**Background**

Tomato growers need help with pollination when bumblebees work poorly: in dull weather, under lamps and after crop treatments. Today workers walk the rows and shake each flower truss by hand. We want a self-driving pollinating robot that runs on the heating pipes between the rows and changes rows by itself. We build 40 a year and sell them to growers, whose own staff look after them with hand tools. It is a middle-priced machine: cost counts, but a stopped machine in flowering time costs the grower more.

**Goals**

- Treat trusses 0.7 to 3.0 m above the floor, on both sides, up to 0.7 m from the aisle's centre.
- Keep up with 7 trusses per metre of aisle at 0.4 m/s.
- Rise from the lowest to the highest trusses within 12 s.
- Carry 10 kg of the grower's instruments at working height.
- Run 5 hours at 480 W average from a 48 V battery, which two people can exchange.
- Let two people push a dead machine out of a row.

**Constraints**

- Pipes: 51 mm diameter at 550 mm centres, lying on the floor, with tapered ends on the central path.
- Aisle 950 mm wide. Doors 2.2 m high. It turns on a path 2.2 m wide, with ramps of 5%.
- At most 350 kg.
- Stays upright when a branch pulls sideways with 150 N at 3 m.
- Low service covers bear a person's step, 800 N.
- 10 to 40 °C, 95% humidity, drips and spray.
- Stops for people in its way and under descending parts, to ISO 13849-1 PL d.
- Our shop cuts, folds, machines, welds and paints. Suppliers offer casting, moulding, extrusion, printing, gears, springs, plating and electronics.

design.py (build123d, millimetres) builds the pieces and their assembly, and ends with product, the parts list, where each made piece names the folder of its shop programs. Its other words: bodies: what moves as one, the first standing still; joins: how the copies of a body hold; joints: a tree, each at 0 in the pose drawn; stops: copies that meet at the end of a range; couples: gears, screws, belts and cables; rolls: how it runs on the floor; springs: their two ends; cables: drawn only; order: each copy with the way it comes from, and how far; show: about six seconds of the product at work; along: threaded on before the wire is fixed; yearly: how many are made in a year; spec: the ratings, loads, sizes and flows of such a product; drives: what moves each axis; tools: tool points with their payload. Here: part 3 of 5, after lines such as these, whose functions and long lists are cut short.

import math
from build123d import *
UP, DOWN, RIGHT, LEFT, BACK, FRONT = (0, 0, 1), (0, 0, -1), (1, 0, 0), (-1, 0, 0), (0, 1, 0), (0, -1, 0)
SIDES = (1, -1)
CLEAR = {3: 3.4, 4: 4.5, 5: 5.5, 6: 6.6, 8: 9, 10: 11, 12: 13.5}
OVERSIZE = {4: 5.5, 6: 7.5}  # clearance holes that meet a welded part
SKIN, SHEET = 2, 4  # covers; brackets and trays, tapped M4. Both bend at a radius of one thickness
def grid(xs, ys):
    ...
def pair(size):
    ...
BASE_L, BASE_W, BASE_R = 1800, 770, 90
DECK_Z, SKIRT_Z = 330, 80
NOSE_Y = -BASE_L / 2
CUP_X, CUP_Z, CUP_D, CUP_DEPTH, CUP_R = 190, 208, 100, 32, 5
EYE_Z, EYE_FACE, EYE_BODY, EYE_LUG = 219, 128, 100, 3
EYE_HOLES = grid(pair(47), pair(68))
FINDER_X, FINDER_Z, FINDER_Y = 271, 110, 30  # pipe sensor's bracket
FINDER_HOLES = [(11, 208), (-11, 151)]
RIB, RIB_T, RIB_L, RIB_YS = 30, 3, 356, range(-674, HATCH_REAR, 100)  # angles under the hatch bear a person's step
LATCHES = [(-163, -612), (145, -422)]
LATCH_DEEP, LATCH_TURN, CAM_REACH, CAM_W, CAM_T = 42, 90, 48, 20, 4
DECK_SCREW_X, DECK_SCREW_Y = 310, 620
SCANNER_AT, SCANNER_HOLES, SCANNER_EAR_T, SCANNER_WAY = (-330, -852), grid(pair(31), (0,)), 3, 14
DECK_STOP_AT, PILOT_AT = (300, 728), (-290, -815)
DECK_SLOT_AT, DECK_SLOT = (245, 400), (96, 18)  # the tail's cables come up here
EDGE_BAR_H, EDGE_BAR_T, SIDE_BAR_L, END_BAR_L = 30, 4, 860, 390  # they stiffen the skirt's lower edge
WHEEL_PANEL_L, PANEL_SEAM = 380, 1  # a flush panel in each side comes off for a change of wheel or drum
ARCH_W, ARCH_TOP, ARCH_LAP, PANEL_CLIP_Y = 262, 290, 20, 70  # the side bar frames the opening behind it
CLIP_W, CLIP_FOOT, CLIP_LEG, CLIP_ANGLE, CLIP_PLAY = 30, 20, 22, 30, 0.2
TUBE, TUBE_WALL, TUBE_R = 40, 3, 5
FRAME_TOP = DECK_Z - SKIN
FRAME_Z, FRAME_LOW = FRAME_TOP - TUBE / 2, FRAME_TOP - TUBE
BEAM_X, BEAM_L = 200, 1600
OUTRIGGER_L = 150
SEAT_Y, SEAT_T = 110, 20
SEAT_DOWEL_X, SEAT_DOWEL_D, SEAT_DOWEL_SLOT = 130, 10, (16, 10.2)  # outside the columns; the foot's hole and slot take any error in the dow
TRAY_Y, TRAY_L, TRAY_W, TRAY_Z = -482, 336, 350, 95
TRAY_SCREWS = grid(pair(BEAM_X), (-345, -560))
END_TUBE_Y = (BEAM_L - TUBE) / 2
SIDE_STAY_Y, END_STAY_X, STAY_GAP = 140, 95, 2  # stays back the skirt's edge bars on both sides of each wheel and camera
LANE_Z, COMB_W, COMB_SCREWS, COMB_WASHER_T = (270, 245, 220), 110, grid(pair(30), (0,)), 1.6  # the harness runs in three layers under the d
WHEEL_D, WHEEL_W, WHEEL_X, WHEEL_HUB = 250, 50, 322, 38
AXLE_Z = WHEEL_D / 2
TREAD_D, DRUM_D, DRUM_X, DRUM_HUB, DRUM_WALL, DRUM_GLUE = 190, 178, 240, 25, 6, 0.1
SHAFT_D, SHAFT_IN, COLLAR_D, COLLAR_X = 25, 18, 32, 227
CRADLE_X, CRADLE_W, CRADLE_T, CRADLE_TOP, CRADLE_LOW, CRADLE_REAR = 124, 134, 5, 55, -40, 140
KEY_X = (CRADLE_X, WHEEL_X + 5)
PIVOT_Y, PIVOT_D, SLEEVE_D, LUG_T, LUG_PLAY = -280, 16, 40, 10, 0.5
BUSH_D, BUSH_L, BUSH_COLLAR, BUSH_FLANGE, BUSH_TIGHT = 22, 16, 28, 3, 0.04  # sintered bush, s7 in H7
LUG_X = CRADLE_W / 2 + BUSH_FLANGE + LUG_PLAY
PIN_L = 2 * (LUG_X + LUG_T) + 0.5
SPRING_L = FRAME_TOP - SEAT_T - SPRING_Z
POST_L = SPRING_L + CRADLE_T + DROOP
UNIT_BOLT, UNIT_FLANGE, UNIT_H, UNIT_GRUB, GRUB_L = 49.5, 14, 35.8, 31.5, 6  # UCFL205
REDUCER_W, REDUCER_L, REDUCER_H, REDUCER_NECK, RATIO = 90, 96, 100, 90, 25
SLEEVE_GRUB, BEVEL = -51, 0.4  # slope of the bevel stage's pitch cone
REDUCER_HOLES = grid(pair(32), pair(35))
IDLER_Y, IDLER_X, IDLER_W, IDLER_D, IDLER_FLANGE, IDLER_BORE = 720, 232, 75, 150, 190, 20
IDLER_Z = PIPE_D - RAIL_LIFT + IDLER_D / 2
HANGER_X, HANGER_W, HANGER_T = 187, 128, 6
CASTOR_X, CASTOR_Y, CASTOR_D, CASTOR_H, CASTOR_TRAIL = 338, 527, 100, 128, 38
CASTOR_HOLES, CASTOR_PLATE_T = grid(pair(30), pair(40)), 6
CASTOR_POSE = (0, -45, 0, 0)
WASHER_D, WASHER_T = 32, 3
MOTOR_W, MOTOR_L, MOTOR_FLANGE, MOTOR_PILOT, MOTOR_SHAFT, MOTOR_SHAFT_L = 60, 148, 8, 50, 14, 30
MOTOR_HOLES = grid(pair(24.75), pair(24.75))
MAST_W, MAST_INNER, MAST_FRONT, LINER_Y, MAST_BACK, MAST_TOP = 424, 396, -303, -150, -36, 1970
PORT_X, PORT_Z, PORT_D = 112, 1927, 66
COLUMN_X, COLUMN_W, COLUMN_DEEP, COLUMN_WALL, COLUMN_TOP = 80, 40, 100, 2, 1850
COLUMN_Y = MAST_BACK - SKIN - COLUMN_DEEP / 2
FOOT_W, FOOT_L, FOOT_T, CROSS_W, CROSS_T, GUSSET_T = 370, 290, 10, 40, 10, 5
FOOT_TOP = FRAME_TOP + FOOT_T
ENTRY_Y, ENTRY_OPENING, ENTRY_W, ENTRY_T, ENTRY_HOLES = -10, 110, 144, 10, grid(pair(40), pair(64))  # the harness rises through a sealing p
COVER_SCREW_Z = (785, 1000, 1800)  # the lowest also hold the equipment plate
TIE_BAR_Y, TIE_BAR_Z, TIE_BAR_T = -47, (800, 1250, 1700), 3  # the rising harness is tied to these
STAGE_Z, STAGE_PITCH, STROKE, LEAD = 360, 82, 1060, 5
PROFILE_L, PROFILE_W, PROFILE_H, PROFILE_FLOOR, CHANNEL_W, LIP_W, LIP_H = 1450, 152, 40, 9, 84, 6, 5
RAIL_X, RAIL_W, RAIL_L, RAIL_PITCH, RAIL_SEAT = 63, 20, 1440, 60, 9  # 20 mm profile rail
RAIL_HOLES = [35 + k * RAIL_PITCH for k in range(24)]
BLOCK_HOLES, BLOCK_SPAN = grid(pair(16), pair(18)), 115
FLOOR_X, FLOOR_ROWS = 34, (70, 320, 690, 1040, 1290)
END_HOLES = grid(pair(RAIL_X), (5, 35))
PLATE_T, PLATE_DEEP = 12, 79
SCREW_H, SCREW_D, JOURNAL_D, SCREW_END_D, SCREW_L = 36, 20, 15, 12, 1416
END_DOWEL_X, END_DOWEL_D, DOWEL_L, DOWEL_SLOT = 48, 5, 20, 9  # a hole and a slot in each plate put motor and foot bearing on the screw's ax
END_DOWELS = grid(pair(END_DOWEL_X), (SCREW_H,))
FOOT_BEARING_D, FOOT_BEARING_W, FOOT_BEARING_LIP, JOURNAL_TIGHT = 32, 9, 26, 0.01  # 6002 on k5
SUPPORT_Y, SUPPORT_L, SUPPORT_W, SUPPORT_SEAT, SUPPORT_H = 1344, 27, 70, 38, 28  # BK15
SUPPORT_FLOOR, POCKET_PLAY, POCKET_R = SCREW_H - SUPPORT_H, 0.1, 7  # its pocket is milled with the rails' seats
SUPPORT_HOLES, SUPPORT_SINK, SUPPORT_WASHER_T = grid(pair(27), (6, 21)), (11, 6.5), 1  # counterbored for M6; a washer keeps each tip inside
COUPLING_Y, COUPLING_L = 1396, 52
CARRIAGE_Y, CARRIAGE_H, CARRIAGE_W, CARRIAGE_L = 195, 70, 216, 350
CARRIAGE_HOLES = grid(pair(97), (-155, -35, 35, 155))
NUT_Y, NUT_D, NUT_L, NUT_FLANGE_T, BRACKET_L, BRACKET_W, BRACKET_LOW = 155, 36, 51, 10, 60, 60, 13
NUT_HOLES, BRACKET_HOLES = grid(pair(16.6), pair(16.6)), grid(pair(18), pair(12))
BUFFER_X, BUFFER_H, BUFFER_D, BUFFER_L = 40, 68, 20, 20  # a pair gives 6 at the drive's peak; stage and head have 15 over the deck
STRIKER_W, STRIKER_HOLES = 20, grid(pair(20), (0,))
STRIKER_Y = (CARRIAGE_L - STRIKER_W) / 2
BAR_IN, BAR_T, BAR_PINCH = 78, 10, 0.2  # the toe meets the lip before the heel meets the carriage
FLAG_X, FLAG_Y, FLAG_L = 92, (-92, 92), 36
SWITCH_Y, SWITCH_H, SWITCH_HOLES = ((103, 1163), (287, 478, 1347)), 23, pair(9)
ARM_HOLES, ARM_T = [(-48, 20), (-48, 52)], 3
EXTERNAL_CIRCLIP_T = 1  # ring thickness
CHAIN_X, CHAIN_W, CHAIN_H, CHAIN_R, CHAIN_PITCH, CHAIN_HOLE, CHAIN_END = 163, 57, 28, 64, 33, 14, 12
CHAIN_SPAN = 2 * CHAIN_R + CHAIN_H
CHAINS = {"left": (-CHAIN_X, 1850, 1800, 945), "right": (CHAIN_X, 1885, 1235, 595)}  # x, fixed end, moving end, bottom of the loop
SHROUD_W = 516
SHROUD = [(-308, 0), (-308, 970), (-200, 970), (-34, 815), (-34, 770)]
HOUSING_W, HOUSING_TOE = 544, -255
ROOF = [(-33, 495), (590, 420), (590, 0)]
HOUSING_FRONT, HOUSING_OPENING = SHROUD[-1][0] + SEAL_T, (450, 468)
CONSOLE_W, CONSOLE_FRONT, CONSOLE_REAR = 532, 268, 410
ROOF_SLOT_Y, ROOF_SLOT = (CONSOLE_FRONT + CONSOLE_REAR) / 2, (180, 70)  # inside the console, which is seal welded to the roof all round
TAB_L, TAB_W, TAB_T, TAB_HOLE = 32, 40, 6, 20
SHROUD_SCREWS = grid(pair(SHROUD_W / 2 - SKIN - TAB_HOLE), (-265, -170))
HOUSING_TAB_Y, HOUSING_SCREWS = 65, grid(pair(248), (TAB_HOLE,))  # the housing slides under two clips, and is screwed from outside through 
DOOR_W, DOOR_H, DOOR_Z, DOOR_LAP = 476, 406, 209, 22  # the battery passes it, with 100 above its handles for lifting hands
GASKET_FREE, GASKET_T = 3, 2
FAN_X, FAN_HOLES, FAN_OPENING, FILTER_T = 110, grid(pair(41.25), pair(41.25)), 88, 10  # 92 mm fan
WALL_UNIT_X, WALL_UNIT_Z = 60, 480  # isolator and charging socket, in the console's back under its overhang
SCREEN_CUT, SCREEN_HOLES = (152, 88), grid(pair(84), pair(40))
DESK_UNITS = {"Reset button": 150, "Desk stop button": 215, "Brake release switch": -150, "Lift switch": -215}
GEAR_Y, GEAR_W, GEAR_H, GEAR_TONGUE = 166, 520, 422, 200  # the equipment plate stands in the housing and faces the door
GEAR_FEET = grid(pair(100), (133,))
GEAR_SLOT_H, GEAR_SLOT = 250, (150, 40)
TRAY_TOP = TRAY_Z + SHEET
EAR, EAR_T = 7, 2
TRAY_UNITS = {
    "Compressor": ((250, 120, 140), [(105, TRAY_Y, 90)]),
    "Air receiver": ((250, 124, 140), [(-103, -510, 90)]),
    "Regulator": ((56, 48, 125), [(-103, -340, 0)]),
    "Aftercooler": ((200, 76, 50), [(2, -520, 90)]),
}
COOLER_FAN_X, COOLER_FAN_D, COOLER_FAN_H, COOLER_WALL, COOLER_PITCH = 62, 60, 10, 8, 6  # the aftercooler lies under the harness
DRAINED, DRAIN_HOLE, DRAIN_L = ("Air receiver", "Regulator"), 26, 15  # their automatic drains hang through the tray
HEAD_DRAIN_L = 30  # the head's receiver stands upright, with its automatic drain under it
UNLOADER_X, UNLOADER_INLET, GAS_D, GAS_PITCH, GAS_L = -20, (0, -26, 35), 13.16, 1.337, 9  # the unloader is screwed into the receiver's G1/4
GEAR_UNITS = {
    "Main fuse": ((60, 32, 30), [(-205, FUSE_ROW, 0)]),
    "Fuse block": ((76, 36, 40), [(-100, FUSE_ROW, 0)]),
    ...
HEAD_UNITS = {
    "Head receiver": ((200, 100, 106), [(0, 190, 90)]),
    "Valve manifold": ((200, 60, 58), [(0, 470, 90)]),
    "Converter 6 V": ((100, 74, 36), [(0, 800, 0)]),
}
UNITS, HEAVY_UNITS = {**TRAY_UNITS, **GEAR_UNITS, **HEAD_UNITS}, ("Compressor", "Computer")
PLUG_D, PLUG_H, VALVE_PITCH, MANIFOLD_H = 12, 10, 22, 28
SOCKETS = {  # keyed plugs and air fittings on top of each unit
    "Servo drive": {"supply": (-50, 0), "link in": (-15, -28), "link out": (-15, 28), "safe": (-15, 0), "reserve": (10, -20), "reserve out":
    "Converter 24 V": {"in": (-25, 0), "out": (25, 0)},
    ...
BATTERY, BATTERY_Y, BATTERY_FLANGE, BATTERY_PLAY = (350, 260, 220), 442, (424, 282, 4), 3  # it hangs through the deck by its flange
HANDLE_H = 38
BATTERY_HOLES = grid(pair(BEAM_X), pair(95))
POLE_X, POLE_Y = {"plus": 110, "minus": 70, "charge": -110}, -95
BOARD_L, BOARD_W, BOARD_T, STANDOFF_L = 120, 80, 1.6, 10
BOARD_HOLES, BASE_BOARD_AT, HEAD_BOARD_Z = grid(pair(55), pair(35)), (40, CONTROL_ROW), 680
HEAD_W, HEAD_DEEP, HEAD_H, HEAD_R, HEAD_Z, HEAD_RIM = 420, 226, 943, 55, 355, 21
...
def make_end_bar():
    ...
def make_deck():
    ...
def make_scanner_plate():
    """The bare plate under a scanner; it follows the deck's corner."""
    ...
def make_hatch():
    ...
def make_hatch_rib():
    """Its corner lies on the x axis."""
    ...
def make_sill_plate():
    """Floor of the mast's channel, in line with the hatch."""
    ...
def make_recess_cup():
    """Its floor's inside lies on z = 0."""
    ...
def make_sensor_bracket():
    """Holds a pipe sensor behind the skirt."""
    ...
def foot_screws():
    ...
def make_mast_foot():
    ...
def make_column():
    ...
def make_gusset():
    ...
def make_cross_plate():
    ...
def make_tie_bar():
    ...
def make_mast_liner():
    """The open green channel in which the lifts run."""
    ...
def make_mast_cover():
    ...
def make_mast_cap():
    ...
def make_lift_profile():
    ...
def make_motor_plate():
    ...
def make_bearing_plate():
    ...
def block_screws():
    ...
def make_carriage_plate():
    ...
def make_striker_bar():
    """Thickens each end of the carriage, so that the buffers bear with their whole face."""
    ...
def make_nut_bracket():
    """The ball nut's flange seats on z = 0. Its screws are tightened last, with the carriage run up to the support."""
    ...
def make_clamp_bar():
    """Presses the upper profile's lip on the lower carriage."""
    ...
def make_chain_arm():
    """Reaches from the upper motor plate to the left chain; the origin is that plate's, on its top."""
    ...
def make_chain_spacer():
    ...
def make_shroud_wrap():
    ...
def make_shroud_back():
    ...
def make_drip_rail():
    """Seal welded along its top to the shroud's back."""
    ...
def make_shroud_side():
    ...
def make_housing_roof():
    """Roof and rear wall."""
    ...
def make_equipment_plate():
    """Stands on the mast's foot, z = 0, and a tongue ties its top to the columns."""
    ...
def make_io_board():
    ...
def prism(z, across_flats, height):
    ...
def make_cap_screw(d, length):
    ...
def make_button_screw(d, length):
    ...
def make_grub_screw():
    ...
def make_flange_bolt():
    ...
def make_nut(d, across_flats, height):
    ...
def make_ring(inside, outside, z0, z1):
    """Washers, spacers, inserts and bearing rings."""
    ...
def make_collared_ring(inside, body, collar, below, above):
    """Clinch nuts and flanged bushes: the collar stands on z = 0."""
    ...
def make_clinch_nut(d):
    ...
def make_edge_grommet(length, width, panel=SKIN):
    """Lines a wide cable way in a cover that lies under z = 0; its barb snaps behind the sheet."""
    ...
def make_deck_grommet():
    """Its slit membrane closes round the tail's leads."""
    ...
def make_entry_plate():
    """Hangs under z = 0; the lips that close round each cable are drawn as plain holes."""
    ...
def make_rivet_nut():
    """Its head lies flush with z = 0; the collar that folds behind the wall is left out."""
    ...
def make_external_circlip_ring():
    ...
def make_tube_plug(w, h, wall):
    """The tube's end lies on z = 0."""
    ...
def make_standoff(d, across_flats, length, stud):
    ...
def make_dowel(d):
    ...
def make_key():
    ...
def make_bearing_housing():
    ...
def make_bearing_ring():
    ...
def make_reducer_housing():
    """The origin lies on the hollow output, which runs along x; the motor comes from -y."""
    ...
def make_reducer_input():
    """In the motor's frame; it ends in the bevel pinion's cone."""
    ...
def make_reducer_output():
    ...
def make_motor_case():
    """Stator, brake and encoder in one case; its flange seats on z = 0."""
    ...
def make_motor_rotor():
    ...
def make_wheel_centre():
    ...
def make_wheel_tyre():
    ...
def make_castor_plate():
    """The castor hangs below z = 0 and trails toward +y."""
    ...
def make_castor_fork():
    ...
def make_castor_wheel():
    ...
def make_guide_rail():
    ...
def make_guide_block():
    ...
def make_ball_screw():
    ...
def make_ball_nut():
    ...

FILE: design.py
def make_support_housing():
    with BuildPart() as housing:
        block(pair(SUPPORT_W / 2), (SUPPORT_H - SUPPORT_SEAT, SUPPORT_H), (0, SUPPORT_L))
        block(pair(20), (-20, SUPPORT_H), (0, SUPPORT_L))
        rod((0, 0, 0), UP, 24.1, SUPPORT_L, Mode.SUBTRACT)
        rod((0, 0, 4), UP, 28.1, SUPPORT_L - 8, Mode.SUBTRACT)
        bore([(x, SUPPORT_H, z) for x, z in SUPPORT_HOLES], BACK, CLEAR[6], SUPPORT_SEAT)
        bore([(x, SUPPORT_H - SUPPORT_SEAT, z) for x, z in SUPPORT_HOLES], FRONT, *SUPPORT_SINK)
    return housing.part


def make_support_sleeve():
    """Inner rings, spacers and lock nut of the fixed support."""
    hole, top = JOURNAL_D / 2, SUPPORT_L - 4.05
    with BuildPart() as sleeve:
        turned([(hole, 0), (12, 0), (12, 4.05), (14, 4.05), (14, top), (12, top), (12, SUPPORT_L + 10), (hole, SUPPORT_L + 10)])
    return sleeve.part


def make_coupling():
    with BuildPart() as coupling:
        turned([(6, 0), (17, 0), (17, 20), (16, 20), (16, 32), (17, 32), (17, COUPLING_L), (7, COUPLING_L), (7, 34), (0, 34), (0, 21), (6, 21)])
        block((0, 7.6), pair(2), (0, 21), Mode.SUBTRACT)
        block((0, 9.3), pair(2.5), (34, COUPLING_L), Mode.SUBTRACT)
    return coupling.part


def make_buffer():
    with BuildPart() as buffer:
        turned([(0, -10), (3, -10), (3, 0), (BUFFER_D / 2, 0), (BUFFER_D / 2, BUFFER_L - 1), (BUFFER_D / 2 - 1, BUFFER_L), (0, BUFFER_L)])
    return buffer.part


def make_limit_switch():
    with BuildPart() as switch:
        block((0, 20), pair(15), pair(9))
        chamfer(switch.edges().filter_by(Axis.Y), 1)
        bore([(20, y, 0) for y in SWITCH_HOLES], RIGHT, CLEAR[3], 20)
    return switch.part


def make_chain_run(name, moving):
    """An energy chain's fixed run with its loop, or its moving run; the origin lies on the liner, at floor level."""
    _, fixed_end, moving_end, bottom = CHAINS[name]
    centre, half, middle = bottom + CHAIN_SPAN / 2, CHAIN_W / 2, -CHAIN_SPAN / 2
    y, top, back = (middle - CHAIN_R, moving_end, -CHAIN_SPAN) if moving else (middle + CHAIN_R, fixed_end, -3)
    links = [Location((y, centre + (k + 0.5) * CHAIN_PITCH)) for k in range(int((top - centre - 30) / CHAIN_PITCH))]
    if not moving:
        links += [Location((middle, centre), -a) * Pos(CHAIN_R, 0) for a in range(15, 180, 30)]
    with BuildPart() as chain:
        for x in (-half, half - 6):  # side bands with the pins' eyes
            with BuildSketch(Plane.YZ.offset(x)):
                if not moving:
                    with Locations((middle, centre)):
                        Circle(CHAIN_SPAN / 2)
                        Circle(CHAIN_SPAN / 2 - CHAIN_H, mode=Mode.SUBTRACT)
                        Rectangle(CHAIN_SPAN, CHAIN_SPAN, align=(Align.CENTER, Align.MIN), mode=Mode.SUBTRACT)
                with Locations((y, centre)):
                    Rectangle(CHAIN_H, top - centre, align=(Align.CENTER, Align.MIN))
                with Locations(*links):
                    Circle(4, mode=Mode.SUBTRACT)
            extrude(amount=6)
        with BuildSketch(Plane.YZ):  # cross bars
            with Locations(*links):
                with Locations(*[(edge, 0) for edge in pair(CHAIN_H / 2 - 2.8)]):
                    Rectangle(3, 17)
        extrude(amount=half - 6, both=True)
        block(pair(half), (back, back + (6 if moving else 3)), (top - 2 * CHAIN_END, top))  # end bracket
        bore([(x, back, top - CHAIN_END) for x in pair(CHAIN_HOLE)], FRONT, 5 if moving else CLEAR[5], 6)
    return chain.part


# Bought: head


def make_servo_case():
    with BuildPart() as case:
        block((SERVO_MID - 20.2, SERVO_MID + 20.2), pair(10), (-26.7, 10))
        block((SERVO_MID - 27.25, SERVO_MID + 27.25), pair(10), (0, SERVO_EAR_T))
        rod((0, 0, 10), UP, 13, 1.6)
        bore(at_height(SERVO_HOLES, SERVO_EAR_T), UP, 4.4, SERVO_EAR_T)
        bore([(0, 0, 11.6)], UP, 6, 10)
    return case.part


def make_servo_disc():
    """The output spline with its aluminium disc."""
    with BuildPart() as disc:
        turned([(0, 1.7), (2.95, 1.7), (2.95, 12), (4.5, 12), (4.5, HORN_Z - 3), (10, HORN_Z - 3), (10, HORN_Z), (0, HORN_Z)])
        bore(at_height(HORN_HOLES, HORN_Z), UP, 3, 3)
    return disc.part


def make_head_mat():
    """Hangs under z = 0; its lead leaves by a boss in the lid's hole; a second, flush boss lines the head's drain, round the receiver's tube."""
    half, front = HEAD_W / 2 - MAT_INSET, MAT_INSET - HEAD_DEEP
    with BuildPart() as mat:
        plan = [(half, -MAT_INSET), (-half, -MAT_INSET), (-half, front), (half, front)]
        extrude(outline(Plane.XY, plan, {0: 5, 1: 5, 2: HEAD_R - MAT_INSET, 3: HEAD_R - MAT_INSET}), MAT_T, dir=DOWN)
        chamfer(mat.edges().group_by(Axis.Z)[0], 4)
        rod((-LID_CABLE_AT[0], LID_CABLE_AT[1], 0), UP, GROMMET_HOLE - 0.5, 2 * SHEET)
        rod((0, NECK_Y, 0), UP, GROMMET_HOLE - 0.5, SHEET)
        bore([(0, NECK_Y, SHEET)], UP, 2 * BRANCH_D, MAT_T + SHEET)
    return mat.part


def make_stereo_camera():
    with BuildPart() as camera:
        block(pair(75), (POD_FRONT + 7, POD_FRONT + 36), (POD_LOW + SKIN, POD_WINDOW_Z + 14))
        chamfer(camera.edges().filter_by(Axis.Y).group_by(Axis.Z)[-1], 5)
        bore([(x, POD_FRONT + 7, POD_WINDOW_Z) for x in pair(POD_WINDOW_X)], FRONT, 16, 2)
        bore(at_height(CAMERA_HOLES, POD_LOW + SKIN), DOWN, 3, 6)
    return camera.part


# Bought: sensors, controls and boxed units


def make_panel_unit(profile, d=22):
    """A control or lamp for one round hole: its (radius, height) profile stands on z = 0, its threaded stem and contacts lie behind."""
    with BuildPart() as unit:
        turned([(0, -1.6 * d), (0.45 * d, -1.6 * d), (0.45 * d, -0.7 * d), (d / 2, -0.7 * d), (d / 2, 0), *profile, (0, profile[-1][1])])
    return unit.part


def make_depth_camera():
    with BuildPart() as camera:
        with BuildSketch():
            Rectangle(EYE_FACE, EYE_FACE)
        extrude(amount=10)
        chamfer(camera.edges().filter_by(Axis.Z), 7)
        with BuildSketch(Plane.XY.offset(10)):  # its window
            RectangleRounded(EYE_FACE - 12, EYE_FACE - 12, 14)
        extrude(amount=-1, mode=Mode.SUBTRACT)
        with BuildSketch():
            with Locations(*[(x, 0.95 * y) for x, y in EYE_HOLES]):
                SlotOverall(19, 12, rotation=90)
            with Locations((0, -EYE_FACE / 2)):
                Rectangle(26, 14)
        extrude(amount=EYE_LUG)
        block(pair(EYE_BODY / 2 - 1), pair(EYE_BODY / 2 - 1), (-45, 0))
        bore(at_height(EYE_HOLES, EYE_LUG), UP, CLEAR[4], EYE_LUG)
    return camera.part


def make_scanner():
    with BuildPart() as scanner:
        with BuildSketch():
            RectangleRounded(50, 50, 6)
        extrude(amount=8)
        turned([(0, 8), (24, 8), (24, 18), (22.5, 19), (22.5, 38), (24, 39), (24, 45), (22, 47), (0, 47)])
        with BuildSketch():  # an ear on each side
            SlotCenterPoint((0, 0), SCANNER_HOLES[0], 12)
            with Locations(*SCANNER_HOLES):
                Circle(CLEAR[3] / 2, mode=Mode.SUBTRACT)
        extrude(amount=SCANNER_EAR_T)
    return scanner.part


def make_pipe_sensor():
    """M18 barrel that looks down; its collar sits on z = 0."""
    with BuildPart() as sensor:
        rod((0, 0, 25), DOWN, 18, 63)
        prism(0, 24, 4)
    return sensor.part


def make_latch():
    """The housing; the spindle's lug turns a quarter in its recess."""
    with BuildPart() as latch:
        with BuildSketch():
            RectangleRounded(40, 40, 4)
        extrude(amount=2)
        rod((0, 0, 0), DOWN, 22, LATCH_DEEP - 0.1)
        bore([(0, 0, 2)], UP, 18, 8)
        bore([(0, 0, 2)], UP, 12.1, LATCH_DEEP + 2)
        with BuildSketch(Plane.XY.offset(-6)):
            Circle(8.7)
            with Locations((-1.5, -1.5)):
                Rectangle(11, 11, align=(Align.MIN, Align.MIN), mode=Mode.INTERSECT)
        extrude(amount=-4.2, mode=Mode.SUBTRACT)
    return latch.part


def make_latch_spindle():
    with BuildPart() as spindle:
        turned([(0, -LATCH_DEEP), (6, -LATCH_DEEP), (6, -6), (8.9, -6), (8.9, -3), (0, -3)])
        block(pair(8.5), pair(1.5), (-3, 1))  # blade for the key
        block((0, 8.4), pair(1.5), (-10, -6))
        block(pair(4), pair(4), (-LATCH_DEEP - 3.5, -LATCH_DEEP))
        bore([(0, 0, -LATCH_DEEP - 3.5)], DOWN, 5, 12)
    return spindle.part


def make_latch_cam():
    with BuildPart() as cam:
        with BuildSketch():
            with Locations(((CAM_REACH - CAM_W / 2) / 2, 0)):
                SlotOverall(CAM_REACH + CAM_W / 2, CAM_W)
            Rectangle(8.1, 8.1, mode=Mode.SUBTRACT)
        extrude(amount=-CAM_T)
    return cam.part


def make_screen():
    with BuildPart() as screen:
        with BuildSketch():
            RectangleRounded(SCREEN_CUT[0] + 28, SCREEN_CUT[1] + 14, 5)
        extrude(amount=5)
        block(pair(SCREEN_CUT[0] / 2 - 4), pair(SCREEN_CUT[1] / 2 - 4), (4.5, 5), Mode.SUBTRACT)
        block(pair(SCREEN_CUT[0] / 2 - 1), pair(SCREEN_CUT[1] / 2 - 1), (-25, 0))
        bore(at_height(SCREEN_HOLES, 5), UP, CLEAR[3], 5)
    return screen.part

def make_fan():
    with BuildPart() as fan:
        with BuildSketch():
            RectangleRounded(92, 92, 5)
            Circle(FAN_OPENING / 2, mode=Mode.SUBTRACT)
            Circle(18)
            with PolarLocations(30, 7):
                Rectangle(32, 7, rotation=15)
            with Locations(*FAN_HOLES):
                Circle(2, mode=Mode.SUBTRACT)
        extrude(amount=-25)
        with BuildSketch(Plane.XY.offset(-25)):  # finger guard
            for r in range(45, 10, -7):
                Circle(r)
                Circle(r - 1.8, mode=Mode.SUBTRACT)
            with PolarLocations(22.5, 4):
                Rectangle(45, 1.8)
        extrude(amount=-1.8)
    return fan.part


def make_air_filter():
    """A louvred cover; the mat behind it is left out."""
    with BuildPart() as cover:
        with BuildSketch():
            RectangleRounded(98, 98, 6)
            with Locations(*FAN_HOLES):
                Circle(CLEAR[4] / 2, mode=Mode.SUBTRACT)
        extrude(amount=FILTER_T)
        rod((0, 0, 0), UP, FAN_OPENING, FILTER_T - 2, Mode.SUBTRACT)
        with BuildSketch(Plane.XY.offset(FILTER_T)):
            with GridLocations(0, 10, 1, 7):
                SlotOverall(70, 6)
        extrude(amount=-3, mode=Mode.SUBTRACT)
    return cover.part


def make_battery():
    """Its flange seats on z = 0; plugs and handles stand on top."""
    width, length, top = BATTERY_FLANGE
    with BuildPart() as battery:
        Box(*BATTERY, align=FROM_TOP)
        fillet(battery.edges().filter_by(Axis.Z), 10)
        with BuildSketch():
            RectangleRounded(width, length, 10)
            with Locations(*BATTERY_HOLES):
                Circle(OVERSIZE[6] / 2, mode=Mode.SUBTRACT)
        extrude(amount=top)
        for x in pair(BATTERY[0] / 2 - 25):
            extrude(folded(Plane.YZ.offset(x), [(60, top), (60, top + HANDLE_H), (-60, top + HANDLE_H), (-60, top)], 8), 7, both=True)
        for x in POLE_X.values():
            mated_plug((x, POLE_Y, top), UP)
    return battery.part


def mated_plug(point, out):
    """A socket with its plug, whose rib keys it."""
    with Locations(on(point, out) * Pos(0, 0, PLUG_H)):
        Cylinder(PLUG_D / 2, PLUG_H + 2, align=FROM_TOP)
        with Locations((PLUG_D / 2, 0, -2)):
            Box(2, 2, PLUG_H, align=FROM_TOP)


def unit_fittings(name):
    """The plugs of a boxed unit, and its base plate with ears."""
    length, width, height = UNITS[name][0]
    for x, y in SOCKETS[name].values():
        mated_plug((x, y, height), UP)
    with BuildSketch() as foot:
        RectangleRounded(length + 4 * EAR, width, 3)
        with Locations(*ears(name)):
            Circle(CLEAR[4] / 2, mode=Mode.SUBTRACT)
    extrude(foot.sketch, EAR_T)


def make_boxed_unit(name, fins=0):
    """Drives, converters, relays and the computer: a case, with cooling fins along its sides."""
    length, width, height = UNITS[name][0]
    with BuildPart() as unit:
        Box(length, width, height, align=FROM_FOOT)
        chamfer(unit.edges().group_by(Axis.Z)[-1], 2)
        if fins:
            with Locations(*[(0, y, 6) for y in pair(width / 2)]):
                with GridLocations(length / (fins + 1), 0, fins, 1):
                    Box(length / (2 * fins + 2), 14, height, align=FROM_FOOT, mode=Mode.SUBTRACT)
        unit_fittings(name)
    return unit.part


def make_air_receiver(name):
    length, width, height = UNITS[name][0]
    with BuildPart() as receiver:
        rod((-length / 2, 0, height - width / 2), RIGHT, width, length)
        fillet(receiver.edges().filter_by(GeomType.CIRCLE), width / 4)
        for x in pair(length / 3):
            block((x - 10, x + 10), pair(width / 4), (0, 30))
        if name in DRAINED:
            rod((0, 0, -DRAIN_L), UP, DRAIN_HOLE - 6, height / 2)
            rod((UNLOADER_X, 0, height + PLUG_H), DOWN, 22, 2 * PLUG_H)
            bore([(UNLOADER_X, 0, height + PLUG_H)], UP, GAS_D, GAS_L + 3)
        else:
            rod((-length / 2, 0, height - width / 2), LEFT, DRAIN_HOLE - 6, HEAD_DRAIN_L)
        unit_fittings(name)
    return receiver.part


def make_aftercooler():
    """The fan draws in through its guard on top and blows along the fins, out at the far end."""
    length, width, height = UNITS["Aftercooler"][0]
    with BuildPart() as cooler:
        Box(length, width, height, align=FROM_FOOT)
        rod((COOLER_FAN_X, 0, height), UP, COOLER_FAN_D, COOLER_FAN_H)
        with Locations((-COOLER_WALL, 0, height / 2)):
            with GridLocations(0, COOLER_PITCH, 1, 11):
                Box(length, COOLER_PITCH - 2, height - 2 * COOLER_WALL, mode=Mode.SUBTRACT)
        with BuildSketch(Plane.XY.offset(height + COOLER_FAN_H)):
            with Locations((COOLER_FAN_X, 0)):
                for r in range(COOLER_FAN_D // 2 - 3, 10, -COOLER_PITCH):
                    Circle(r)
                    Circle(r - COOLER_PITCH + 2, mode=Mode.SUBTRACT)
        extrude(amount=-COOLER_FAN_H - COOLER_WALL - 2, mode=Mode.SUBTRACT)
        unit_fittings("Aftercooler")
    return cooler.part


def make_unloader():
    """Seats on z = 0; the hose comes in at its side, opposite the silencer, and the pilot's adjuster lies across."""
    _, mouth, z = UNLOADER_INLET
    with BuildPart() as valve:
        rod((0, 0, 0), DOWN, GAS_D, GAS_L)
        prism(0, 19, z - 10)
        block(pair(12), pair(12), (z - 10, z + 10))
        rod((0, 0, z), FRONT, 17, -mouth)
        rod((0, 0, z), BACK, 14, 32)
        rod((0, 0, z), RIGHT, 16, 34)
    return valve.part


def make_compressor():
    """Twin pistons on one motor, on rubber mounts."""
    length, width, height = UNITS["Compressor"][0]
    with BuildPart() as compressor:
        rod((-length / 2, 0, width / 2), RIGHT, width - 10, length)
        for x in pair(length / 2 - 30):
            rod((x, 0, width / 2), UP, 52, height - width / 2 - 16)
            block((x - 28, x + 28), pair(28), (height - 18, height))
            for y in pair(24):
                rod((x, y, 0), UP, 20, 30)
        block(pair(22), pair(24), (80, height))  # its speed controller
        unit_fittings("Compressor")
    return compressor.part


def make_regulator():
    """Hangs on its bracket, with room to unscrew the bowl; the drain's tube pulls off."""
    _, width, height = UNITS["Regulator"][0]
    with BuildPart() as regulator:
        block(pair(22), (width / 2 - EAR_T, width / 2), (0, height))
        block(pair(22), pair(width / 2 - EAR_T), (height - 44, height))
        rod((0, 0, height - 44), DOWN, 36, 45)
        rod((0, 0, -DRAIN_L), UP, 6, height)
        unit_fittings("Regulator")
    return regulator.part


def valve_outlets():
    return [2 * VALVE_PITCH * (row - 1.5) for row in range(len(SILLS))]


def make_valve_manifold():
    length, width, height = UNITS["Valve manifold"][0]
    with BuildPart() as manifold:
        Box(length, width, MANIFOLD_H, align=FROM_FOOT)
        with GridLocations(VALVE_PITCH, 0, 8, 1):
            Box(18, 44, height, align=FROM_FOOT)
        for s in SIDES:
            for x in valve_outlets():
                rod((x, s * width / 2, MANIFOLD_H / 2), (0, s, 0), PLUG_D, PLUG_H)
        unit_fittings("Valve manifold")
    return manifold.part


# Places. The base is the same when turned half round: TURNS gives its right or front half, then the other

TURNS = [Location(), Rot(0, 0, 180)]
ALONG_X, ALONG_Y, FLIP = Plane.YZ.location, Rot(-90, 0, 0), Rot(0, 180, 0)
DECK = Pos(0, 0, DECK_Z)
CASTORS = [Pos(x, y, CASTOR_H) for x, y in grid(pair(CASTOR_X), pair(-CASTOR_Y))]
FORKS = [castor * Rot(0, 0, swing) for castor, swing in zip(CASTORS, CASTOR_POSE)]
CASTOR_AXLE = Pos(0, CASTOR_TRAIL, CASTOR_D / 2 - CASTOR_H) * ALONG_X
AXLES = [Pos(0, y, IDLER_Z) for y in pair(-IDLER_Y)]
AXLE_ENDS = [axle * turn * ALONG_X for axle in AXLES for turn in TURNS]
SHAFTS = [turn * Pos(0, 0, AXLE_Z) * ALONG_X for turn in TURNS]
CRADLES = [turn * Pos(CRADLE_X, 0, AXLE_Z) for turn in TURNS]
PIVOTS = [cradle * Pos(0, PIVOT_Y) * ALONG_X for cradle in CRADLES]
POSTS = [cradle * Pos(0, SEAT_Y, CRADLE_TOP + SPRING_L - POST_L) for cradle in CRADLES]
BEARING_UNITS = [end * Pos(0, 0, HANGER_X + HANGER_T) for end in AXLE_ENDS] + [shaft * Pos(0, 0, CRADLE_X) * side * Pos(0, 0, CRADLE_W / 2) for shaft in SHAFTS for side in (Location(), FLIP)]
UNIT_WALLS = [HANGER_T] * 4 + [CRADLE_T] * 4
GRUBS = [unit * Pos(0, 0, UNIT_GRUB) for unit in BEARING_UNITS] + [shaft * Pos(0, 0, CRADLE_X + SLEEVE_GRUB) for shaft in SHAFTS]
WASHERS = [
    *[end * Pos(0, 0, IDLER_X + IDLER_W) for end in AXLE_ENDS],
    *[shaft * Pos(0, 0, WHEEL_X + WHEEL_HUB) for shaft in SHAFTS],
    *[pivot * Pos(0, 0, LUG_X + LUG_T - PIN_L) * FLIP for pivot in PIVOTS],
    *[post * FLIP for post in POSTS],
]
OUTRIGGER_YS = pair(-CASTOR_Y) + pair(-DECK_SCREW_Y)
TUBE_ENDS = [turn * Pos(BEAM_X + TUBE / 2 + OUTRIGGER_L, y, FRAME_Z) * ALONG_X for turn in TURNS for y in OUTRIGGER_YS]
TUBE_ENDS += [turn * Pos(x, BEAM_L / 2, FRAME_Z) * ALONG_Y for turn in TURNS for x in pair(BEAM_X)]
SIDE_STAYS = [turn * Pos(BEAM_X + TUBE / 2, y, FRAME_LOW) for turn in TURNS for y in pair(SIDE_STAY_Y)]
END_STAYS = [turn * Location((x, -BEAM_L / 2, FRAME_LOW), (0, 0, -90)) for turn in TURNS for x in pair(END_STAY_X)]
COMBS = [turn * Pos(0, y + TUBE / 2 + SHEET, FRAME_Z) * Rot(90, 0, 0) for turn, y in ((TURNS[0], PIVOT_Y), (TURNS[0], -END_TUBE_Y), (TURNS[1], -END_TUBE_Y))]
NOSES = [turn * Pos(0, NOSE_Y) * Rot(90, 0, 0) for turn in TURNS]  # x across, y up, z out of the skirt
EYES = [nose * Pos(0, EYE_Z) for nose in NOSES]
CUPS = [nose * Pos(x, CUP_Z, -SKIN - CUP_DEPTH) for nose in NOSES for x in pair(CUP_X)]
FINDERS = [turn * Pos(x, NOSE_Y + SKIN, FINDER_Z) for turn in TURNS for x in pair(FINDER_X)]
SCANNERS = [turn * DECK * Pos(*SCANNER_AT, SKIN) for turn in TURNS]
LATCH_PLACES = [DECK * Location((x, y, 0), (0, 0, 180 * (x < 0))) for x, y in LATCHES]
STAGES = [Location((0, LINER_Y - k * STAGE_PITCH, STAGE_Z), (90, 0, 0)) for k in range(2)]
SCREWS = [stage * Pos(0, 0, SCREW_H) * ALONG_Y for stage in STAGES]
CARRIAGES = [stage * Pos(0, CARRIAGE_Y, CARRIAGE_H) for stage in STAGES]
MOTOR_PLATES = [stage * Pos(0, PROFILE_L) * ALONG_Y for stage in STAGES]
BEARING_PLATES = [stage * ALONG_Y * FLIP for stage in STAGES]
END_PLATES = [plate for both in zip(BEARING_PLATES, MOTOR_PLATES) for plate in both]
MOTORS = [cradle * Pos(0, -REDUCER_NECK) * Rot(90, 0, 0) for cradle in CRADLES] + [screw * Pos(0, 0, PROFILE_L + PLATE_T) for screw in SCREWS]
SWITCHES = [stage * Pos(PROFILE_W / 2, y, SWITCH_H) for stage, ys in zip(STAGES, SWITCH_Y) for y in ys]
FACING_FRONT, FACING_BACK = Rot(90, 0, 0), Plane(origin=(0, 0, 0), x_dir=LEFT, z_dir=BACK).location
TRAY_NUTS = [Pos(x, y, FRAME_LOW) * FLIP for x, y in TRAY_SCREWS]
COMB_NUTS = [comb * Pos(x, y, SHEET) * FLIP for comb in COMBS for x, y in COMB_SCREWS]
TOP_NUTS = [Pos(x, BATTERY_Y + y, FRAME_TOP) for x, y in BATTERY_HOLES] + [Pos(x, y, FRAME_TOP) for x, y in grid(pair(DECK_SCREW_X), pair(DECK_SCREW_Y))]
COLUMN_NUTS = [Pos(x, MAST_BACK - SKIN, z) * FACING_BACK for x, z in grid(pair(COLUMN_X), COVER_SCREW_Z)]
REAR_WALL = DECK * Pos(0, ROOF[2][0]) * FACING_BACK
DOORWAY = REAR_WALL * Pos(0, DOOR_Z)
DOOR = DOORWAY * Pos(0, 0, GASKET_T)
VENTS = [DOOR * Pos(x, 0) for x in pair(FAN_X)]
GEAR = Pos(0, GEAR_Y, FOOT_TOP) * FACING_BACK  # x to the left, y up, z toward the door
PACK = DECK * Pos(0, BATTERY_Y)
STRIKERS = [carriage * Pos(0, y) for carriage in CARRIAGES for y in pair(STRIKER_Y)]
SCREEN = DECK * DESK.location
SHROUD_TABS = [DECK * Location((x + math.copysign(TAB_HOLE, x), y, 0), (0, 0, 180 * (x < 0))) for x, y in SHROUD_SCREWS]
PANEL_TABS = [turn * Pos(BASE_W / 2 - SKIN - EDGE_BAR_T, y, SKIRT_Z - SKIN) for turn in TURNS for y in pair((WHEEL_PANEL_L - TAB_W) / 2)]
REAR_TABS = [DECK * Plane(origin=(x, ROOF[2][0] - SKIN, 0), x_dir=DOWN, z_dir=FRONT).location for x, _ in HOUSING_SCREWS]
HOUSING_TABS = [DECK * Pos(0, HOUSING_TAB_Y) * turn * Pos(HOUSING_W / 2 - SKIN, 0) for turn in TURNS]
CLIPPED_EDGES = [(turn * Plane(origin=(BASE_W / 2 - SKIN, y, ARCH_TOP), x_dir=FRONT, z_dir=LEFT).location, EDGE_BAR_T) for turn in TURNS for y in pair(PANEL_CLIP_Y)]
CLIPPED_EDGES += [(DECK * Pos(x, HOUSING_TAB_Y - TAB_W / 2), TAB_T) for x, _ in HOUSING_SCREWS]
CLIPS = [edge * Pos(0, -(t + CLIP_PLAY) / math.tan(math.radians(CLIP_ANGLE))) for edge, t in CLIPPED_EDGES]
HOUSING_FACE = DECK * Pos(0, HOUSING_FRONT) * FACING_FRONT
SUPPORT_SEATS = [stage * Pos(x, SUPPORT_Y + y, SUPPORT_FLOOR + SUPPORT_SEAT - SUPPORT_SINK[1]) for stage in STAGES for x, y in SUPPORT_HOLES]
HEAD = Pos(0, HEAD_Y, HEAD_Z)
SPINE_WALL = HEAD * Pos(0, -SKIN - SHEET) * FACING_FRONT
CARRIERS = {**dict.fromkeys(TRAY_UNITS, Pos(0, 0, TRAY_TOP)), **dict.fromkeys(GEAR_UNITS, GEAR), **dict.fromkeys(HEAD_UNITS, SPINE_WALL)}
BOARDS = [GEAR * Pos(*BASE_BOARD_AT, STANDOFF_L), SPINE_WALL * Pos(0, HEAD_BOARD_Z, STANDOFF_L)]
BAY_SIDES = [s for s in SIDES for _ in SILLS]
BAY_ANGLES = [a for s in SIDES for a in NOZZLE_POSE[s]]
BAYS = [HEAD * Pos(s * NOZZLE_X, NOZZLE_Y, sill - SHELF_DROP) for s in SIDES for sill in SILLS]
NOZZLES = [bay * Location((0, 0, HORN_Z), (0, 0, 90 - s * (90 + a))) for bay, s, a in zip(BAYS, BAY_SIDES, BAY_ANGLES)]
BAY_WAYS = [bay * on((s * (SPINE_W / 2 - NOZZLE_X), y, HOSE_Z), (s, 0, 0)) for bay, s in zip(BAYS, BAY_SIDES) for y in (LEAD_Y, HOSE_Y)]
NECK = HEAD * Pos(0, NECK_Y, HEAD_H)
TILT = NECK * Pos(0, 0, TILT_Z)
POD = TILT * Rot(POD_POSE, 0, 0)
TILT_PIVOT = TILT * on((YOKE_GAP - YOKE_IN, 0, 0), LEFT)
TILT_STACK = [TILT_PIVOT * on((0, 0, TILT_SPRING_SEAT + (k + 0.5) * TILT_SPRING_FITTED), UP if k % 2 else DOWN) for k in range(TILT_SPRINGS)]
IN_NECK = Plane(origin=(YOKE_IN - HORN_Z, 0, 0), x_dir=UP, z_dir=RIGHT).location
SERVOS = [bay * Rot(0, 0, -90) for bay in BAYS] + [TILT * IN_NECK]
DISCS = [nozzle * Pos(0, 0, -HORN_Z) for nozzle in NOZZLES] + [POD * IN_NECK]
STOPS = [CUPS[0], CUPS[2]]
LAMPS = [CUPS[1], CUPS[3]]
DECK_STOP, PILOT = DECK * Pos(*DECK_STOP_AT), DECK * Pos(*PILOT_AT)
ISOLATOR, CHARGER = (DECK * Pos(x, CONSOLE_REAR, WALL_UNIT_Z) * FACING_BACK for x in pair(WALL_UNIT_X))
RESET, DESK_STOP, RELEASE, LIFT_SWITCH = (SCREEN * Pos(x, 0) for x in DESK_UNITS.values())
PANEL_UNITS = [*STOPS, *LAMPS, DECK_STOP, *LATCH_PLACES, ISOLATOR, CHARGER, RESET, DESK_STOP, RELEASE, LIFT_SWITCH]


def units(name):
    return [CARRIERS[name] * place for place in unit_places(name)]


def spread(piece, places, points=((0, 0),), z=0, turn=Location()):
    """Copies of a piece at the points of each place, at height z there."""
    return [place * Pos(x, y, z) * turn * piece for place in places for x, y in points]


HERE = [Location()]
UNLOADER = units("Air receiver")[0] * Pos(UNLOADER_X, 0, UNITS["Air receiver"][0][2] + PLUG_H)
PUSH_BUTTON = [(14.5, 0), (14.5, 8), (11, 8), (11, 11)]
MUSHROOM = [(20, 0), (20, 12), (11, 14), (11, 22), (22, 22), (22, 32), (17, 40), (8, 44)]

if __name__ == "__main__":
    assembly = Compound(children=[
        *spread(make_beam(), HERE, grid(pair(BEAM_X), (0,)), FRAME_Z),  # Beam
        *spread(make_cross_tube(), TURNS, [(0, PIVOT_Y), (0, -END_TUBE_Y)], FRAME_Z),  # Cross tube
        *spread(make_outrigger(), TURNS, grid((BEAM_X + TUBE / 2,), OUTRIGGER_YS), FRAME_Z),  # Outrigger
        *spread(make_castor_post(), CASTORS, z=CASTOR_PLATE_T),  # Castor post
        *spread(make_castor_pad(), CASTORS),  # Castor pad
        *spread(make_axle_hanger(), AXLE_ENDS, z=HANGER_X),  # Axle hanger
        *spread(make_pivot_lug(), [pivot * side for pivot in PIVOTS for side in (Location(), FLIP)], z=LUG_X),  # Pivot lug
        *spread(make_mast_seat(), TURNS, [(0, SEAT_Y)], FRAME_TOP),  # Mast seat
        *spread(make_spring_post(), POSTS),  # Spring post
        *spread(make_side_stay(), SIDE_STAYS),  # Side stay
        *spread(make_end_stay(), END_STAYS),  # End stay
        *spread(make_tube_plug(TUBE, TUBE, TUBE_WALL), TUBE_ENDS),  # Tube plug
        *spread(make_rivet_nut(), TRAY_NUTS + COMB_NUTS + TOP_NUTS + COLUMN_NUTS),  # Rivet nut
        *spread(make_harness_comb(), COMBS),  # Harness comb
        *spread(make_ring(6.4, 18, 0, COMB_WASHER_T), COMB_NUTS, z=SHEET),  # Comb washer
        *spread(make_button_screw(6, 20), COMB_NUTS, z=SHEET + COMB_WASHER_T),  # Comb screw
        Pos(0, TRAY_Y, TRAY_Z) * make_tray(),  # Tray-1
        *spread(make_cap_screw(6, 16), TRAY_NUTS, z=SHEET),  # Tray screw
        *spread(make_castor_plate(), CASTORS),  # Castor plate
        *spread(make_castor_fork(), FORKS),  # Castor fork
        *spread(make_castor_wheel(), FORKS, turn=CASTOR_AXLE),  # Castor wheel
        *spread(make_cap_screw(8, 20), CASTORS, CASTOR_HOLES, CASTOR_PLATE_T),  # Castor screw
        *spread(make_nut(8, 13, 8), CASTORS, CASTOR_HOLES, -3, FLIP),  # Castor nut
        *spread(make_bearing_housing(), BEARING_UNITS),  # Bearing unit housing
        *spread(make_bearing_ring(), BEARING_UNITS),  # Bearing unit ring
        *spread(make_flange_bolt(), BEARING_UNITS, grid(pair(UNIT_BOLT), (0,)), UNIT_FLANGE),  # Bearing bolt
        *spread(make_nut(12, 18, 12), [unit * Pos(0, 0, -t) for unit, t in zip(BEARING_UNITS, UNIT_WALLS)], grid(pair(UNIT_BOLT), (0,)), 0, FLIP),  # Bearing nut
        *spread(make_idler_axle(), AXLES, turn=ALONG_X),  # Idler axle
        *spread(make_idler_wheel(), AXLE_ENDS, z=IDLER_X),  # Idler wheel
        *spread(make_cradle(), CRADLES),  # Cradle
        *spread(make_pivot_sleeve(), PIVOTS),  # Pivot sleeve
        *spread(make_collared_ring(PIVOT_D, BUSH_D + BUSH_TIGHT, BUSH_COLLAR, BUSH_L - BUSH_FLANGE, BUSH_FLANGE), [pivot * side for pivot in PIVOTS for side in (Location(), FLIP)], z=CRADLE_W / 2),  # Pivot bush
        *spread(make_pivot_pin(), PIVOTS, z=LUG_X + LUG_T - PIN_L),  # Pivot pin
        *spread(make_cradle_spring(), CRADLES, [(0, SEAT_Y)], CRADLE_TOP),  # Cradle spring
        *spread(make_reducer_housing(), CRADLES),  # Reducer housing
        *spread(make_reducer_input(), MOTORS[:2]),  # Reducer input
        *spread(make_reducer_output(), SHAFTS, z=CRADLE_X),  # Reducer output
        *spread(make_grub_screw(), GRUBS, [(0, -SHAFT_D / 2 - GRUB_L)], turn=FACING_FRONT),  # Grub screw
        *spread(make_cap_screw(8, 16), CRADLES, REDUCER_HOLES, CRADLE_TOP),  # Reducer screw
        *spread(make_motor_case(), MOTORS),  # Motor stator
        *spread(make_motor_rotor(), MOTORS),  # Motor rotor
        *spread(make_cap_screw(5, 16), MOTORS, MOTOR_HOLES, MOTOR_FLANGE),  # Motor screw
        *spread(make_drive_shaft(), SHAFTS),  # Drive shaft
        *spread(make_key(), [shaft * Pos(0, 0, z) for shaft in SHAFTS for z in KEY_X]),  # Key
        *spread(make_rail_drum(), SHAFTS, z=DRUM_X),  # Rail drum
        *spread(make_drum_tyre(), SHAFTS, z=DRUM_X + 1),  # Drum tyre
        *spread(make_wheel_centre(), SHAFTS, z=WHEEL_X),  # Floor wheel centre
        *spread(make_wheel_tyre(), SHAFTS, z=WHEEL_X),  # Floor wheel tyre
        *spread(make_ring(CLEAR[8], WASHER_D, 0, WASHER_T), WASHERS),  # End washer
        *spread(make_cap_screw(8, 16), WASHERS, z=WASHER_T),  # End screw with thread lock
        *spread(make_skirt_half(), TURNS),  # Skirt half
        *spread(make_side_bar(), TURNS, [(BASE_W / 2 - SKIN - EDGE_BAR_T / 2, 0)], SKIRT_Z, Rot(0, 0, 90)),  # Side bar
        *spread(make_end_bar(), TURNS, [(0, NOSE_Y + SKIN + EDGE_BAR_T / 2)], SKIRT_Z),  # End bar
        *spread(make_wheel_panel(), TURNS),  # Wheel panel
        *spread(make_wedge_clip(), CLIPS),  # Wedge clip
        *spread(make_button_screw(6, 10), PANEL_TABS, [(-TAB_HOLE, 0)], -SKIN, FLIP),  # Wheel panel screw
        DECK * make_deck(),  # Deck-1
        *spread(make_button_screw(6, 16), [DECK], grid(pair(DECK_SCREW_X), pair(DECK_SCREW_Y))),  # Deck screw
        DECK * Location((*DECK_SLOT_AT, 0), (0, 0, 90)) * make_deck_grommet(),  # Deck grommet-1
        *spread(make_recess_cup(), CUPS),  # Recess cup
        *spread(make_panel_unit([(14.5, 0), (14.5, 8), (9, 8), (9, 14), (15, 14), (15, 24), (12, 28)]), STOPS),  # End stop button
        *spread(make_panel_unit([(37, 0), (37, 12), (32, 14), (30, 12), (22, 18), (10, 21)]), LAMPS),  # Work lamp
        DECK_STOP * make_panel_unit(MUSHROOM),  # Deck stop button-1
        PILOT * make_panel_unit([(6, 0), (6, 3), (4, 7)], 8),  # Pilot lamp-1
        PILOT * Pos(0, 0, -SKIN) * FLIP * make_nut(8, 11, 3),  # Pilot lamp nut-1
        *spread(make_nut(22, 27, 5), PANEL_UNITS, z=-SKIN, turn=FLIP),  # Panel nut
        *spread(make_depth_camera(), EYES),  # Depth camera
        *spread(make_clinch_nut(4), EYES, EYE_HOLES, -SKIN, FLIP),  # Skirt nut
        *spread(make_cap_screw(4, 8), EYES, EYE_HOLES, EYE_LUG),  # Depth camera screw
        *spread(make_sensor_bracket(), FINDERS),  # Sensor bracket
        *spread(make_button_screw(4, 6), NOSES, [(s * (FINDER_X + x), z) for s in SIDES for x, z in FINDER_HOLES]),  # Bracket screw
        *spread(make_pipe_sensor(), FINDERS, [(0, FINDER_Y)], SHEET),  # Pipe sensor
        *spread(make_nut(18, 24, 4), FINDERS, [(0, FINDER_Y)], 0, FLIP),  # Pipe sensor nut
        *spread(make_scanner(), SCANNERS),  # Laser scanner
        *spread(make_scanner_plate(), SCANNERS, z=-SKIN),  # Scanner plate
        *spread(make_clinch_nut(3), SCANNERS, SCANNER_HOLES, -2 * SKIN, FLIP),  # Scanner nut
        *spread(make_button_screw(3, 10), SCANNERS, SCANNER_HOLES, SCANNER_EAR_T),  # Scanner screw
        DECK * make_hatch(),  # Hatch-1
        *spread(make_hatch_rib(), [DECK], grid((0,), RIB_YS), -SKIN, FLIP),  # Hatch rib
        DECK * make_sill_plate(),  # Sill plate-1
        *spread(make_latch(), LATCH_PLACES),  # Latch
        *spread(make_latch_spindle(), LATCH_PLACES),  # Latch spindle
        *spread(make_latch_cam(), LATCH_PLACES, z=-LATCH_DEEP),  # Latch cam
        *spread(make_button_screw(5, 10), LATCH_PLACES, z=-LATCH_DEEP - CAM_T, turn=FLIP),  # Cam screw
        PACK * make_battery(),  # Battery-1
        *spread(make_cap_screw(6, 20), [PACK], BATTERY_HOLES, BATTERY_FLANGE[2]),  # Battery screw
        *spread(make_boxed_unit("Servo drive", 9), units("Servo drive")),  # Servo drive
        *spread(make_boxed_unit("Converter 24 V", 7), units("Converter 24 V")),  # Converter 24 V
        *spread(make_boxed_unit("Converter 12 V", 5), units("Converter 12 V")),  # Converter 12 V
        *spread(make_boxed_unit("Main contactor"), units("Main contactor")),  # Main contactor
        *spread(make_air_receiver("Air receiver"), units("Air receiver")),  # Air receiver
        UNLOADER * make_unloader(),  # Unloader valve-1
        *spread(make_air_receiver("Head receiver"), units("Head receiver")),  # Head receiver
        *spread(make_compressor(), units("Compressor")),  # Compressor
        *spread(make_aftercooler(), units("Aftercooler")),  # Aftercooler
        *spread(make_boxed_unit("Computer", 13), units("Computer")),  # Computer
        *spread(make_boxed_unit("Safety relay"), units("Safety relay")),  # Safety relay
        *spread(make_regulator(), units("Regulator")),  # Regulator
        *spread(make_boxed_unit("Main fuse"), units("Main fuse")),  # Main fuse
        *spread(make_boxed_unit("Fuse block"), units("Fuse block")),  # Fuse block
        *spread(make_boxed_unit("Drive fuse block"), units("Drive fuse block")),  # Drive fuse block
        *spread(make_boxed_unit("Control fuse block"), units("Control fuse block")),  # Control fuse block
        *spread(make_boxed_unit("Charge fuse"), units("Charge fuse")),  # Charge fuse
        *spread(make_boxed_unit("Reserve battery"), units("Reserve battery")),  # Reserve battery
        *spread(make_valve_manifold(), units("Valve manifold")),  # Valve manifold
        *spread(make_boxed_unit("Converter 6 V", 7), units("Converter 6 V")),  # Converter 6 V
        *spread(make_cap_screw(4, 6), [place * Pos(*ear) for name in UNITS for place in units(name) for ear in ears(name)], z=EAR_T),  # Unit screw with thread lock
        Pos(0, 0, FOOT_TOP) * make_equipment_plate(),  # Equipment plate-1

        GEAR * Pos(0, GEAR_SLOT_H) * make_edge_grommet(*GEAR_SLOT, SHEET),  # Plate grommet-1
        *spread(make_cap_screw(6, 12), HERE, GEAR_FEET, FOOT_TOP + SHEET),  # Plate screw
        *spread(make_cap_screw(6, 20), [Pos(0, SHROUD[3][0]) * FACING_BACK], grid(pair(COLUMN_X), COVER_SCREW_Z[:1]), SHEET),  # Tongue screw
        *spread(make_io_board(), BOARDS),  # IO board
        *spread(make_standoff(3, 5.5, STANDOFF_L, 5), BOARDS, BOARD_HOLES, -STANDOFF_L),  # Board standoff
        *spread(make_button_screw(3, 6), BOARDS, BOARD_HOLES, BOARD_T),  # Board screw
        Pos(0, 0, FRAME_TOP) * make_mast_foot(),  # Mast foot-1
        Pos(0, 0, FRAME_TOP) * make_entry_plate(),  # Cable gland plate-1
        *spread(make_cap_screw(5, 20), [Pos(0, ENTRY_Y, FRAME_TOP)], ENTRY_HOLES, -ENTRY_T, FLIP),  # Gland plate screw
        *spread(make_dowel(SEAT_DOWEL_D), TURNS, [(-SEAT_DOWEL_X, SEAT_Y)], FRAME_TOP - DOWEL_L / 2),  # Foot dowel
        *spread(make_cap_screw(10, 25), HERE, foot_screws(), FOOT_TOP),  # Foot screw
        *spread(make_column(), HERE, grid(pair(COLUMN_X), (COLUMN_Y,)), FOOT_TOP),  # Column
        *spread(make_tube_plug(COLUMN_W, COLUMN_DEEP, COLUMN_WALL), HERE, grid(pair(COLUMN_X), (COLUMN_Y,)), COLUMN_TOP),  # Column plug
        *spread(make_gusset(), HERE, [(x - GUSSET_T / 2, MAST_BACK - SKIN) for x in pair(COLUMN_X)], FOOT_TOP, ALONG_X),  # Gusset
        *spread(make_cross_plate(), STAGES[:1], grid((0,), FLOOR_ROWS), -SKIN - CROSS_T),  # Cross plate
        *spread(make_tie_bar(), [Pos(0, TIE_BAR_Y) * FACING_BACK], grid((0,), TIE_BAR_Z)),  # Tie bar
        make_mast_liner(),  # Mast liner-1
        *spread(make_edge_grommet(PORT_D, PORT_D), [Pos(0, LINER_Y) * FACING_FRONT], grid(pair(PORT_X), (PORT_Z,))),  # Port grommet
        make_mast_cover(),  # Mast cover-1
        Pos(0, 0, MAST_TOP) * make_mast_cap(),  # Mast cap-1
        *spread(make_button_screw(6, 16), [Pos(0, SHROUD[3][0]) * FACING_BACK], grid(pair(COLUMN_X), COVER_SCREW_Z[1:2])),  # Cover screw
        *spread(make_button_screw(6, 16), [Pos(0, MAST_BACK) * FACING_BACK], grid(pair(COLUMN_X), COVER_SCREW_Z[2:])),  # Cover screw
        *spread(make_lift_profile(), STAGES),  # Lift profile
        *spread(make_button_screw(6, 20), STAGES[:1], grid(pair(FLOOR_X), FLOOR_ROWS), PROFILE_FLOOR),  # Profile screw
        *spread(make_button_screw(6, 20), STAGES[1:], grid(pair(FLOOR_X), FLOOR_ROWS[:2]), PROFILE_FLOOR),  # Profile screw
        *spread(make_guide_rail(), STAGES, grid(pair(RAIL_X), (0,)), PROFILE_H),  # Guide rail
        *spread(make_cap_screw(5, 16), STAGES, grid(pair(RAIL_X), RAIL_HOLES), PROFILE_H + RAIL_SEAT),  # Rail screw
        *spread(make_guide_block(), CARRIAGES, grid(pair(RAIL_X), pair(-BLOCK_SPAN)), PROFILE_H - CARRIAGE_H),  # Guide block
        *spread(make_ball_screw(), SCREWS),  # Ball screw
        *spread(make_ball_nut(), SCREWS, z=NUT_Y),  # Ball nut
        *spread(make_nut_bracket(), SCREWS, z=NUT_Y),  # Nut bracket
        *spread(make_cap_screw(6, 20), SCREWS, NUT_HOLES, NUT_Y - NUT_FLANGE_T, FLIP),  # Nut screw
        *spread(make_support_housing(), SCREWS, z=SUPPORT_Y),  # Screw support housing
        *spread(make_support_sleeve(), SCREWS, z=SUPPORT_Y),  # Screw support bearing
        *spread(make_ring(6.4, 10, 0, SUPPORT_WASHER_T), SUPPORT_SEATS),  # Support washer
        *spread(make_cap_screw(6, 40), SUPPORT_SEATS, z=SUPPORT_WASHER_T),  # Support screw
        *spread(make_ring(JOURNAL_D, 20.4, 0, FOOT_BEARING_W), SCREWS, z=-FOOT_BEARING_W),  # Foot bearing inner ring
        *spread(make_ring(21, FOOT_BEARING_D, 0, FOOT_BEARING_W), SCREWS, z=-FOOT_BEARING_W),  # Foot bearing outer ring
        *spread(make_external_circlip_ring(), SCREWS, z=-FOOT_BEARING_W - EXTERNAL_CIRCLIP_T),  # Circlip
        *spread(make_coupling(), SCREWS, z=COUPLING_Y),  # Coupling
        *spread(make_bearing_plate(), BEARING_PLATES),  # Bearing plate
        *spread(make_motor_plate(), MOTOR_PLATES),  # Motor plate
        *spread(make_button_screw(5, 20), END_PLATES, [(x, -h) for x, h in END_HOLES], PLATE_T),  # End plate screw
        *spread(make_dowel(END_DOWEL_D), END_PLATES, [(x, -h) for x, h in END_DOWELS], -DOWEL_L / 2),  # End dowel
        *spread(make_buffer(), END_PLATES, grid(pair(BUFFER_X), (-BUFFER_H,)), 0, FLIP),  # Buffer
        *spread(make_carriage_plate(), CARRIAGES),  # Carriage plate
        *spread(make_cap_screw(5, 12), CARRIAGES, block_screws(), PLATE_T - 5.5),  # Block screw
        *spread(make_striker_bar(), STRIKERS),  # Striker bar
        *spread(make_cap_screw(5, 16), STRIKERS, STRIKER_HOLES, PLATE_T - 5.5),  # Striker screw
        *spread(make_cap_screw(6, 16), CARRIAGES, BRACKET_HOLES, PLATE_T - 6.5),  # Nut bracket screw
        *spread(make_standoff(6, 10, FLAG_L, 8), [carriage * Pos(FLAG_X, y) for carriage, y in zip(CARRIAGES, FLAG_Y)], turn=FLIP),  # Switch flag
        *spread(make_limit_switch(), SWITCHES),  # Limit switch
        *spread(make_cap_screw(3, 25), SWITCHES, grid((20,), SWITCH_HOLES), 0, Rot(0, 90, 0)),  # Switch screw
        *spread(make_clamp_bar(), [CARRIAGES[0] * turn for turn in TURNS], z=PLATE_T + BAR_PINCH),  # Clamp bar
        *spread(make_cap_screw(6, 20), CARRIAGES[:1], CARRIAGE_HOLES, PLATE_T + BAR_PINCH + BAR_T),  # Clamp screw
        Pos(-CHAIN_X, LINER_Y) * make_chain_run("left", False),  # Lift chain fixed run-1
        Pos(-CHAIN_X, LINER_Y) * make_chain_run("left", True),  # Lift chain moving run-1
        Pos(CHAIN_X, LINER_Y) * make_chain_run("right", False),  # Head chain fixed run-1
        Pos(CHAIN_X, LINER_Y) * make_chain_run("right", True),  # Head chain moving run-1
        *spread(make_clinch_nut(5), [Pos(0, LINER_Y + SKIN) * FACING_FRONT], chain_holes("left", False) + chain_holes("right", False), 0, FLIP),  # Liner nut
        *spread(make_button_screw(5, 8), [Pos(0, LINER_Y) * FACING_FRONT], chain_holes("left", False) + chain_holes("right", False), 3),  # Chain screw
        *spread(make_button_screw(5, 8), [Pos(0, LINER_Y) * FACING_FRONT], chain_holes("left", True), CHAIN_SPAN + ARM_T),  # Chain screw
        MOTOR_PLATES[1] * Pos(0, 0, PLATE_T) * make_chain_arm(),  # Chain arm-1
        *spread(make_button_screw(5, 12), MOTOR_PLATES[1:], [(x, -h) for x, h in ARM_HOLES], PLATE_T + ARM_T),  # Arm screw with thread lock
        Pos(CHAIN_X, LINER_Y - CHAIN_SPAN, CHAINS["right"][2] - CHAIN_END) * FACING_FRONT * make_chain_spacer(),  # Chain spacer-1
        *spread(make_button_screw(5, 16), [Pos(0, HEAD_Y) * FACING_FRONT], chain_holes("right", True), SKIN),  # Spacer screw
        DECK * make_shroud_wrap(),  # Shroud wrap-1
        DECK * make_shroud_back(),  # Shroud back-1
        DECK * make_drip_rail(),  # Drip rail-1
        *spread(make_shroud_side(), [DECK], grid(pair((SHROUD_W - SKIN) / 2), (0,))),  # Shroud side
        DECK * make_housing_roof(),  # Housing roof-1
        DECK * ROOF_WAY.location * Pos(0, 0, -SKIN) * FLIP * make_edge_grommet(*ROOF_SLOT),  # Roof grommet-1
